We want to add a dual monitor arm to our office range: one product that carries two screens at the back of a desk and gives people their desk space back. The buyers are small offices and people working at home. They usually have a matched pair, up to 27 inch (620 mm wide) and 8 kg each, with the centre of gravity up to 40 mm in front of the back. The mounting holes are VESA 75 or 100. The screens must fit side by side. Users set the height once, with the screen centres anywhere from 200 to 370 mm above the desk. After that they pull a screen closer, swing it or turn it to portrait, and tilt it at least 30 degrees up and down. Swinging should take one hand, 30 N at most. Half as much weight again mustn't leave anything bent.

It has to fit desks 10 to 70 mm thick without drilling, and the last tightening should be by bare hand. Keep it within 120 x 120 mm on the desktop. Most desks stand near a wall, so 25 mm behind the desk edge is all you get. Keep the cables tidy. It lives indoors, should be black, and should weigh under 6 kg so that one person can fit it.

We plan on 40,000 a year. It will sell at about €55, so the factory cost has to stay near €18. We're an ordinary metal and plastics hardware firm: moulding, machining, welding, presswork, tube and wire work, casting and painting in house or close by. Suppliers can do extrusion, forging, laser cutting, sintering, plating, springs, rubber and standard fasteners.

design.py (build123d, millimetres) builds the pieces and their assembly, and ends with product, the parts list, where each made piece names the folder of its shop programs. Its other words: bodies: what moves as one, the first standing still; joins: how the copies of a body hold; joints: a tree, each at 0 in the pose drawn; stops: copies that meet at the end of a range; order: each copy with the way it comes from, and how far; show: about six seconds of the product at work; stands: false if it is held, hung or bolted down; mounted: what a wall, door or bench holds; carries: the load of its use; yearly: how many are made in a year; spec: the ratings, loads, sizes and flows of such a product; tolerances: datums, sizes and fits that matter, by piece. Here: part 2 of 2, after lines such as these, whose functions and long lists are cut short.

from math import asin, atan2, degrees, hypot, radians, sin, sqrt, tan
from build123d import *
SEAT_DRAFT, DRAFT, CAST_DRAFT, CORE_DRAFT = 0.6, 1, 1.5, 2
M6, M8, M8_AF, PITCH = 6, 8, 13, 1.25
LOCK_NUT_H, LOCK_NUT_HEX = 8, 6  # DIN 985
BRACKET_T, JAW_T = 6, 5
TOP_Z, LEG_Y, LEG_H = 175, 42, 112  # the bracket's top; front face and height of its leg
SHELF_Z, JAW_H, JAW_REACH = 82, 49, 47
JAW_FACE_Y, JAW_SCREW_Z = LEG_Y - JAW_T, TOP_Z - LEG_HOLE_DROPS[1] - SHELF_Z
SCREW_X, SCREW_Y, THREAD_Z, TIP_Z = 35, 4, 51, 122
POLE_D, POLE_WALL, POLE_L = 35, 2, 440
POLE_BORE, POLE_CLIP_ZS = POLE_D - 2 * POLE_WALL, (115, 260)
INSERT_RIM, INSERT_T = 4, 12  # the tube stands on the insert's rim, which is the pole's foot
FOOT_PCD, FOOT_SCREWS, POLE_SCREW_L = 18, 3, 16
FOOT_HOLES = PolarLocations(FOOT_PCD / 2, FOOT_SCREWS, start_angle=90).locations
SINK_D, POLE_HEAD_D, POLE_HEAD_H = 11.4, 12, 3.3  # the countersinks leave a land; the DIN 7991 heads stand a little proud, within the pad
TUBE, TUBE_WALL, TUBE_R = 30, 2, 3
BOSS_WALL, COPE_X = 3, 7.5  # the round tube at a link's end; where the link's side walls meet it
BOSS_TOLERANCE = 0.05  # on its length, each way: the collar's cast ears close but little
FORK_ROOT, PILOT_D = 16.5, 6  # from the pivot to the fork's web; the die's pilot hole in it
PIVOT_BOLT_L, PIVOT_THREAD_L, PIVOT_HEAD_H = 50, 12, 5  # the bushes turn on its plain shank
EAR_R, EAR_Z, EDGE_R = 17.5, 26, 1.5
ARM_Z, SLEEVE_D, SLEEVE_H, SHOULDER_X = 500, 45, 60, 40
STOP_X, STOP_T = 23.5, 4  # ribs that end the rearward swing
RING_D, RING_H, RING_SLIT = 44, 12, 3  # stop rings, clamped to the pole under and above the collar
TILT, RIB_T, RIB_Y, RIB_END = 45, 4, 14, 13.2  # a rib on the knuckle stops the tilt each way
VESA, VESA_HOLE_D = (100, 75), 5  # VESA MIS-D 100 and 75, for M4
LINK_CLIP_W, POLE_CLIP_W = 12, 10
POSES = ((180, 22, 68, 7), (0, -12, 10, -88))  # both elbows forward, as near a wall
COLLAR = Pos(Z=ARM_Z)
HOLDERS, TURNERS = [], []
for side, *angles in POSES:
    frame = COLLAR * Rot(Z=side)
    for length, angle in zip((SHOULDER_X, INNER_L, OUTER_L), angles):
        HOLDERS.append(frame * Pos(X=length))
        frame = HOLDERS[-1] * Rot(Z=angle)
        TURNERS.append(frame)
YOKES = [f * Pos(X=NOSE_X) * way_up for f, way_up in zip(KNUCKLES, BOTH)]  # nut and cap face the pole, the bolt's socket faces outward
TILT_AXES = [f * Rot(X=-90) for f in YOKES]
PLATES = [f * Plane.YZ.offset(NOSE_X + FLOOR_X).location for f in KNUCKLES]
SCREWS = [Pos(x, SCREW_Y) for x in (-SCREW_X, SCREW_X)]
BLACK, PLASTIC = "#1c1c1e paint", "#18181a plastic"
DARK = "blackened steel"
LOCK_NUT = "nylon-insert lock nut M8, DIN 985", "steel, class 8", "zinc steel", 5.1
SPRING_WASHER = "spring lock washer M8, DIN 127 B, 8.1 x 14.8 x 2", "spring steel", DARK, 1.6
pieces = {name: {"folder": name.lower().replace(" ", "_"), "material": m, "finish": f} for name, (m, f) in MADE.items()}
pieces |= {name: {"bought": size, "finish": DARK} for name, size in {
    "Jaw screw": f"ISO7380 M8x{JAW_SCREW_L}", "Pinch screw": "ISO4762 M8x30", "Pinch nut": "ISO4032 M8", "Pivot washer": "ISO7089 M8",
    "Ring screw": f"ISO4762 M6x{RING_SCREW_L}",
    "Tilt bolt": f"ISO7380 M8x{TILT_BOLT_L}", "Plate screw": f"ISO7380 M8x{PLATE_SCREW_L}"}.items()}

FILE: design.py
pieces |= {name: {"bought": sold_as, "material": m, "finish": f, "grams": grams} for name, (sold_as, m, f, grams) in {
    "Circlip": ("shaft circlip DIN 471 5 x 0.6, groove 4.8 x 0.7", "spring steel", "zinc steel", 0.09),
    "Pole screw": ("countersunk socket screw M6 x 16, DIN 7991, with a nylon locking patch", "steel, class 10.9", DARK, 4.1),
    "Pivot bolt": ("low head socket bolt M8 x 50, head to DIN 7984, short thread", "steel, class 8.8", DARK, 23),
    "Tilt washer": ("fibre ring DIN 7603, 18 x 24 x 1.5", "vulcanised fibre", PLASTIC, 0.4),
    "Plate washer": ("large or penny washer ISO7093 M8, 24 x 2", "mild steel", DARK, 6.2),
    "Pivot nut": LOCK_NUT, "Tilt nut": LOCK_NUT, "Plate nut": LOCK_NUT, "Tilt spring": SPRING_WASHER, "Plate spring": SPRING_WASHER}.items()}
for name, (male, size, pitch, start, end) in {
        "Pole screw": (True, M6, 1, -POLE_HEAD_H, -POLE_SCREW_L), "Clamp screw": (True, M8, PITCH, THREAD_Z, TIP_Z),
        "Pivot bolt": (True, M8, PITCH, PIVOT_THREAD_L - PIVOT_BOLT_L, -PIVOT_BOLT_L),
        **{f"{joint} nut": (False, M8, PITCH, 0, LOCK_NUT_HEX) for joint in ("Pivot", "Tilt", "Plate")}}.items():
    pieces[name]["threads"] = [{"male": male, "d": size, "pitch": pitch, "from": [0, 0, start], "to": [0, 0, end]}]
pieces["Pole insert"]["threads"] = [{"male": False, "d": M6, "pitch": 1, "from": f.position, "to": (f * Pos(Z=INSERT_T)).position} for f in FOOT_HOLES]
pieces["Jaw"]["threads"] = [{"male": False, "d": M8, "pitch": PITCH, "from": [x, SCREW_Y - JAW_FACE_Y, 0], "to": [x, SCREW_Y - JAW_FACE_Y, -JAW_T]}
                            for x in (-SCREW_X, SCREW_X)]
pieces["Circlip"]["flexible"] = True
pieces["Pole clip"]["flexible"] = True  # its thin band springs open over the pole

X, Y, Z, BELOW = (1, 0, 0), (0, 1, 0), (0, 0, 1), (0, 0, -1)
SCREEN_N = 86  # a monitor of 8.8 kg
CLAMP_N = 1250  # 2 N m on each loop; both monitors at full reach ask 750


def swing(reach, side, half_width):
    """How far a link turns until its side meets a corner that lies so far behind and beside its pivot."""
    return round(180 - degrees(atan2(side, reach) + asin(half_width / hypot(reach, side))), 1)


def put(copies, way, travel=30):
    return {"put": copies if isinstance(copies, list) else [copies], "from": list(way), "travel": travel}


def group(name, first, *steps):
    return {"group": name, "steps": [{"put": [first]}, *steps]}


def pair(name, n):
    return [f"{name}-{2 * n - 1}", f"{name}-{2 * n}"]


def from_both_ends(copies, way=Z):
    return [put(copies[0], way), put(copies[1], -Vector(way))]


FORWARD = round(180 - degrees(asin((SLEEVE_D + TUBE) / 2 / SHOULDER_X)), 1)
BACKWARD = swing(SHOULDER_X - STOP_X + EAR_R * tan(radians(DRAFT)), EAR_R, TUBE / 2)
ELBOW, WRIST = swing(FORK_ROOT, TUBE / 2, TUBE / 2), swing(FORK_ROOT, TUBE / 2, RIB_Y)
LOWEST = TOP_Z + 2 * POLE_CLIP_W + RING_H + SLEEVE_H / 2 - ARM_Z  # on the lower ring and both clips, pushed down to the bracket
HIGHEST = TOP_Z + POLE_L - RING_H - SLEEVE_H / 2 - ARM_Z  # under the upper ring
TURN = 360 / PITCH  # degrees of a clamp screw for each mm

bodies = {"frame": ["Bracket-1"], "collar": ["Collar-1", "Pinch nut-1", "Pinch screw-1"], "lower clip": ["Pole clip-1"], "upper clip": ["Pole clip-2"],
          "lower ring": ["Stop ring-1", "Ring screw-1"], "upper ring": ["Stop ring-2", "Ring screw-2"]}
joins = [["Desk pad-1", "Bracket-1", "glue"],  # self-adhesive
         ["Pole insert-1", "Pole-1", "weld"],  # MIG from outside, all round and through the wall, dressed flush
         ["Pole cap-1", "Pole-1", "press"]]

# The pole's clips grip it by their spring, and are slid down ahead of the collar
LOWER_DOWN, UPPER_DOWN = ((k + 0.5) * POLE_CLIP_W - z for k, z in enumerate(POLE_CLIP_ZS))
LOWER_UP, UPPER_UP = POLE_CLIP_ZS[1] - POLE_CLIP_ZS[0] - POLE_CLIP_W, ARM_Z - TOP_Z - POLE_CLIP_ZS[1] - (SLEEVE_H + POLE_CLIP_W) / 2 - RING_H
on_pole = {"on": "frame", "at": COLLAR.position, "axis": Z}
joints = [
    on_pole | {"name": "height", "type": "turn-slide", "moves": "collar", "holds_by": ["Collar-1", "Pole-1"],
               "range": {"slide": [LOWEST, HIGHEST], "turn": [-180, 180]}, "after": {"lower clip": LOWER_DOWN, "upper clip": UPPER_DOWN, "lower ring": LOWEST}},
    on_pole | {"name": "lower clip", "type": "slide", "moves": "lower clip", "holds_by": ["Pole clip-1", "Pole-1"], "range": [LOWER_DOWN, LOWER_UP]},
    on_pole | {"name": "upper clip", "type": "slide", "moves": "upper clip", "holds_by": ["Pole clip-2", "Pole-1"], "range": [UPPER_DOWN, UPPER_UP],
               "after": {"lower clip": LOWER_DOWN}},
    on_pole | {"name": "lower ring", "type": "slide", "moves": "lower ring", "holds_by": ["Stop ring-1", "Pole-1"], "range": [LOWEST, 0],
               "after": {"lower clip": LOWER_DOWN, "upper clip": UPPER_DOWN}},
    on_pole | {"name": "upper ring", "type": "slide", "moves": "upper ring", "holds_by": ["Stop ring-2", "Pole-1"], "comes_out": True, "range": [-HIGHEST, 0]}]
stops = [{"joint": "height.slide", "at": LOWEST, "between": ["Collar-1", "Stop ring-1"]},
         {"joint": "height.slide", "at": HIGHEST, "between": ["Collar-1", "Stop ring-2"]}]
groups, arm_steps = [], []
for i, (side, (heading, *angles)) in enumerate(zip(("left", "right"), POSES)):
    n = i + 1
    bodies |= {f"{side} screw": [f"Clamp screw-{n}", f"Circlip-{n}"], f"{side} disc": [f"Pressure disc-{n}"]}
    joints += [
        {"name": f"{side} clamp", "type": "screw", "on": "frame", "moves": f"{side} screw", "at": SCREWS[i].position, "axis": Z, "pitch": PITCH,
         "range": [(SHELF_Z - TIP_Z) * TURN, (SHELF_Z - JAW_T - THREAD_Z) * TURN]},  # upward the desk or the run-out of the thread stops it
        {"name": f"{side} disc", "type": "hinge", "on": f"{side} screw", "moves": f"{side} disc", "at": (SCREWS[i] * Pos(Z=TIP_Z)).position, "axis": Z}]
    stops.append({"joint": f"{side} clamp", "at": (SHELF_Z - TIP_Z) * TURN, "between": [f"Pressure disc-{n}", "Jaw-1"]})

    # Shoulder, elbow and wrist: a through bolt and its lock nut draw the ears onto the bushes' flanges, with 1.5 kN
    on, holder = "collar", "Collar-1"
    limits = ((-BACKWARD, FORWARD) if heading else (-FORWARD, BACKWARD), (-ELBOW, ELBOW), (-WRIST, WRIST))
    for k, (joint, member) in enumerate((("shoulder", "Inner link"), ("elbow", "Outer link"), ("wrist", "Knuckle"))):
        p, w, body, member = 3 * i + k + 1, 2 * i + k + 1, f"{side} {member.lower()}", f"{member}-{n}"
        ahead, covers = TURNERS[p - 1].x_axis.direction, pair("Fork cover", w - 1) if k else []
        from_above, nut = [f"Pivot washer-{p}", f"Pivot bolt-{p}"], f"Pivot nut-{p}"
        bodies[on] += [*from_above, nut, *pair("Joint cap", p), *covers]
        bodies[body] = [member, *pair("Bush", p)]
        joins += [[cap, seat, "press"] for cap, seat in zip(pair("Joint cap", p), covers or [holder] * 2)]
        joins += [[cover, seat, "press"] for cover, seat in zip(covers, (f"Pivot bolt-{p}", nut))]
        joins += [[bush, f"Boss-{w}" if k < 2 else member, "press"] for bush in pair("Bush", p)]
        ends = [round(limit - angles[k], 1) for limit in limits[k]]
        joints.append({"name": f"{side} {joint}", "type": "hinge", "on": on, "moves": body, "at": HOLDERS[p - 1].position, "axis": Z, "range": ends,
                       "holds_by": [f"Bush-{2 * p - 1}", holder]} | ({"after": {f"{side} elbow": -angles[1], f"{side} wrist": -angles[2]}} if k == 0 else {}))  # a straight arm swings furthest
        stops += [{"joint": f"{side} {joint}", "at": end, "between": [member, holder]} for end in ends]
        arm_steps += [put(f"@{body}", ahead, 50), put(nut, BELOW), *[put(copy, Z, 60) for copy in from_above],
                      *(from_both_ends(covers) if k else []), *from_both_ends(pair("Joint cap", p))]
        if k < 2:
            bodies[body] += [f"Boss-{w}", f"Fork-{w}", f"Link clip-{w}"]
            joins += [[f"Boss-{w}", member, "weld"], [f"Fork-{w}", member, "weld"],  # MIG all round, dressed flush
                      [f"Link clip-{w}", member, "snap"]]
            groups.append(group(body, member, put(f"Boss-{w}", -ahead), put(f"Fork-{w}", ahead), *from_both_ends(pair("Bush", p)), put(f"Link clip-{w}", BELOW)))
        on, holder = body, f"Fork-{w}"

    # Tilt and rotation: both are moved by the screen, and each is set by a bolt with a spring washer and a lock nut
    across, tilt_nut, tilt_cap = TILT_AXES[i].z_axis.direction, f"Tilt nut-{n}", f"Tilt cap-{n}"
    from_outside, from_behind = [f"Tilt spring-{n}", f"Tilt bolt-{n}"], [f"Plate spring-{n}", f"Plate nut-{n}"]
    from_ahead = [f"{name}-{n}" for name in ("Thrust disc", "VESA plate", "Friction disc", "Plate washer", "Plate screw")]
    bodies[on] += pair("Tilt washer", n)
    bodies[f"{side} plate"] = [f"VESA plate-{n}"]
    bodies[f"{side} yoke"] = [f"Yoke-{n}", tilt_nut, tilt_cap, *from_outside, *from_behind, *[copy for copy in from_ahead if copy != f"VESA plate-{n}"]]
    joins.append([tilt_cap, tilt_nut, "press"])
    joints += [
        {"name": f"{side} tilt", "type": "hinge", "on": on, "moves": f"{side} yoke", "at": YOKES[i].position, "axis": across, "range": [-TILT, TILT],
         "holds_by": [f"Tilt washer-{2 * n - 1}", f"Yoke-{n}"]},
        {"name": f"{side} rotation", "type": "hinge", "on": f"{side} yoke", "moves": f"{side} plate", "at": PLATES[i].position, "axis": ahead,
         "holds_by": [f"Friction disc-{n}", f"VESA plate-{n}"]}]
    stops += [{"joint": f"{side} tilt", "at": end, "between": [f"Yoke-{n}", f"Knuckle-{n}"]} for end in (-TILT, TILT)]
    groups += [
        group(f"{side} yoke", f"Yoke-{n}", *[put(copy, ahead) for copy in from_ahead], *[put(copy, -ahead, 50) for copy in from_behind]),
        group(on, f"Knuckle-{n}", *from_both_ends(pair("Bush", 3 * n)), *from_both_ends(pair("Tilt washer", n), across), put(f"@{side} yoke", ahead, 40),
              *[put(copy, -across, 50) for copy in from_outside], put(tilt_nut, across), put(tilt_cap, across))]

product = {
    "name": "Dual monitor desk mount", "yearly": 40000, "pieces": pieces, "bodies": bodies, "joins": joins, "joints": joints, "stops": stops,
    "order": [
        *groups,
        group("arms", "Collar-1", put("Pinch nut-1", (-1, 0, 0), 10), put("Pinch screw-1", X), *arm_steps),
        group("jaw", "Jaw-1", put(pair("Clamp screw", 1), BELOW, 55), put(pair("Pressure disc", 1), Z, 10), put(pair("Circlip", 1), Z, 10)),
        group("pole", "Pole-1", put("Pole insert-1", BELOW), put("Pole cap-1", Z)),
        group("lower ring", "Stop ring-1", put("Ring screw-1", X)), group("upper ring", "Stop ring-2", put("Ring screw-2", X)),
        {"put": ["Bracket-1"]}, put("@pole", Z), put([f"Pole screw-{n + 1}" for n in range(FOOT_SCREWS)], BELOW), put("Desk pad-1", BELOW, 10),
        put("@jaw", (0, -1, 0), 100), put(pair("Jaw screw", 1), Y), put(pair("Pole clip", 1), Y),
        put("@lower ring", Z, 175), put("@arms", Z, 160), put("@upper ring", Z)],
    "show": [
        {"move": {"left clamp": 1440, "right clamp": 1440}, "seconds": 1},
        {"move": {"height.slide": 70}, "seconds": 1},
        {"move": {"left shoulder": -12, "left elbow": -44, "left wrist": 49, "right shoulder": 2, "right elbow": -34, "right wrist": 32}, "seconds": 1.5},
        {"move": {"left tilt": -30, "right tilt": -30}, "seconds": 1},
        {"move": {"left tilt": 0, "right tilt": 0, "left rotation": 90, "right rotation": -180}, "seconds": 1.5}],
    "carries": [{"on": [f"VESA plate-{n}"], "newtons": SCREEN_N} for n in (1, 2)],
    "stands": False, "mounted": ["Bracket-1", "Desk pad-1"],
    "tolerances": {"Boss": {"datums": [[(TUBE - BOSS_WALL) / 2, 0, TUBE / 2]], "features": [{"at": [(TUBE - BOSS_WALL) / 2, 0, -TUBE / 2], "place": BOSS_TOLERANCE}]}},
    "spec": {"grams": 5100, "mates": [[f"VESA plate-{n}", f"VESA {size}"] for n in (1, 2) for size in VESA],
             "loads": [{"on": f"VESA plate-{n + 1}", "newtons": SCREEN_N, "way": BELOW, "at": (f * Pos(Z=40)).position} for n, f in enumerate(PLATES)]
             + [{"on": disc, "newtons": CLAMP_N, "way": BELOW} for disc in pair("Pressure disc", 1)]},
}
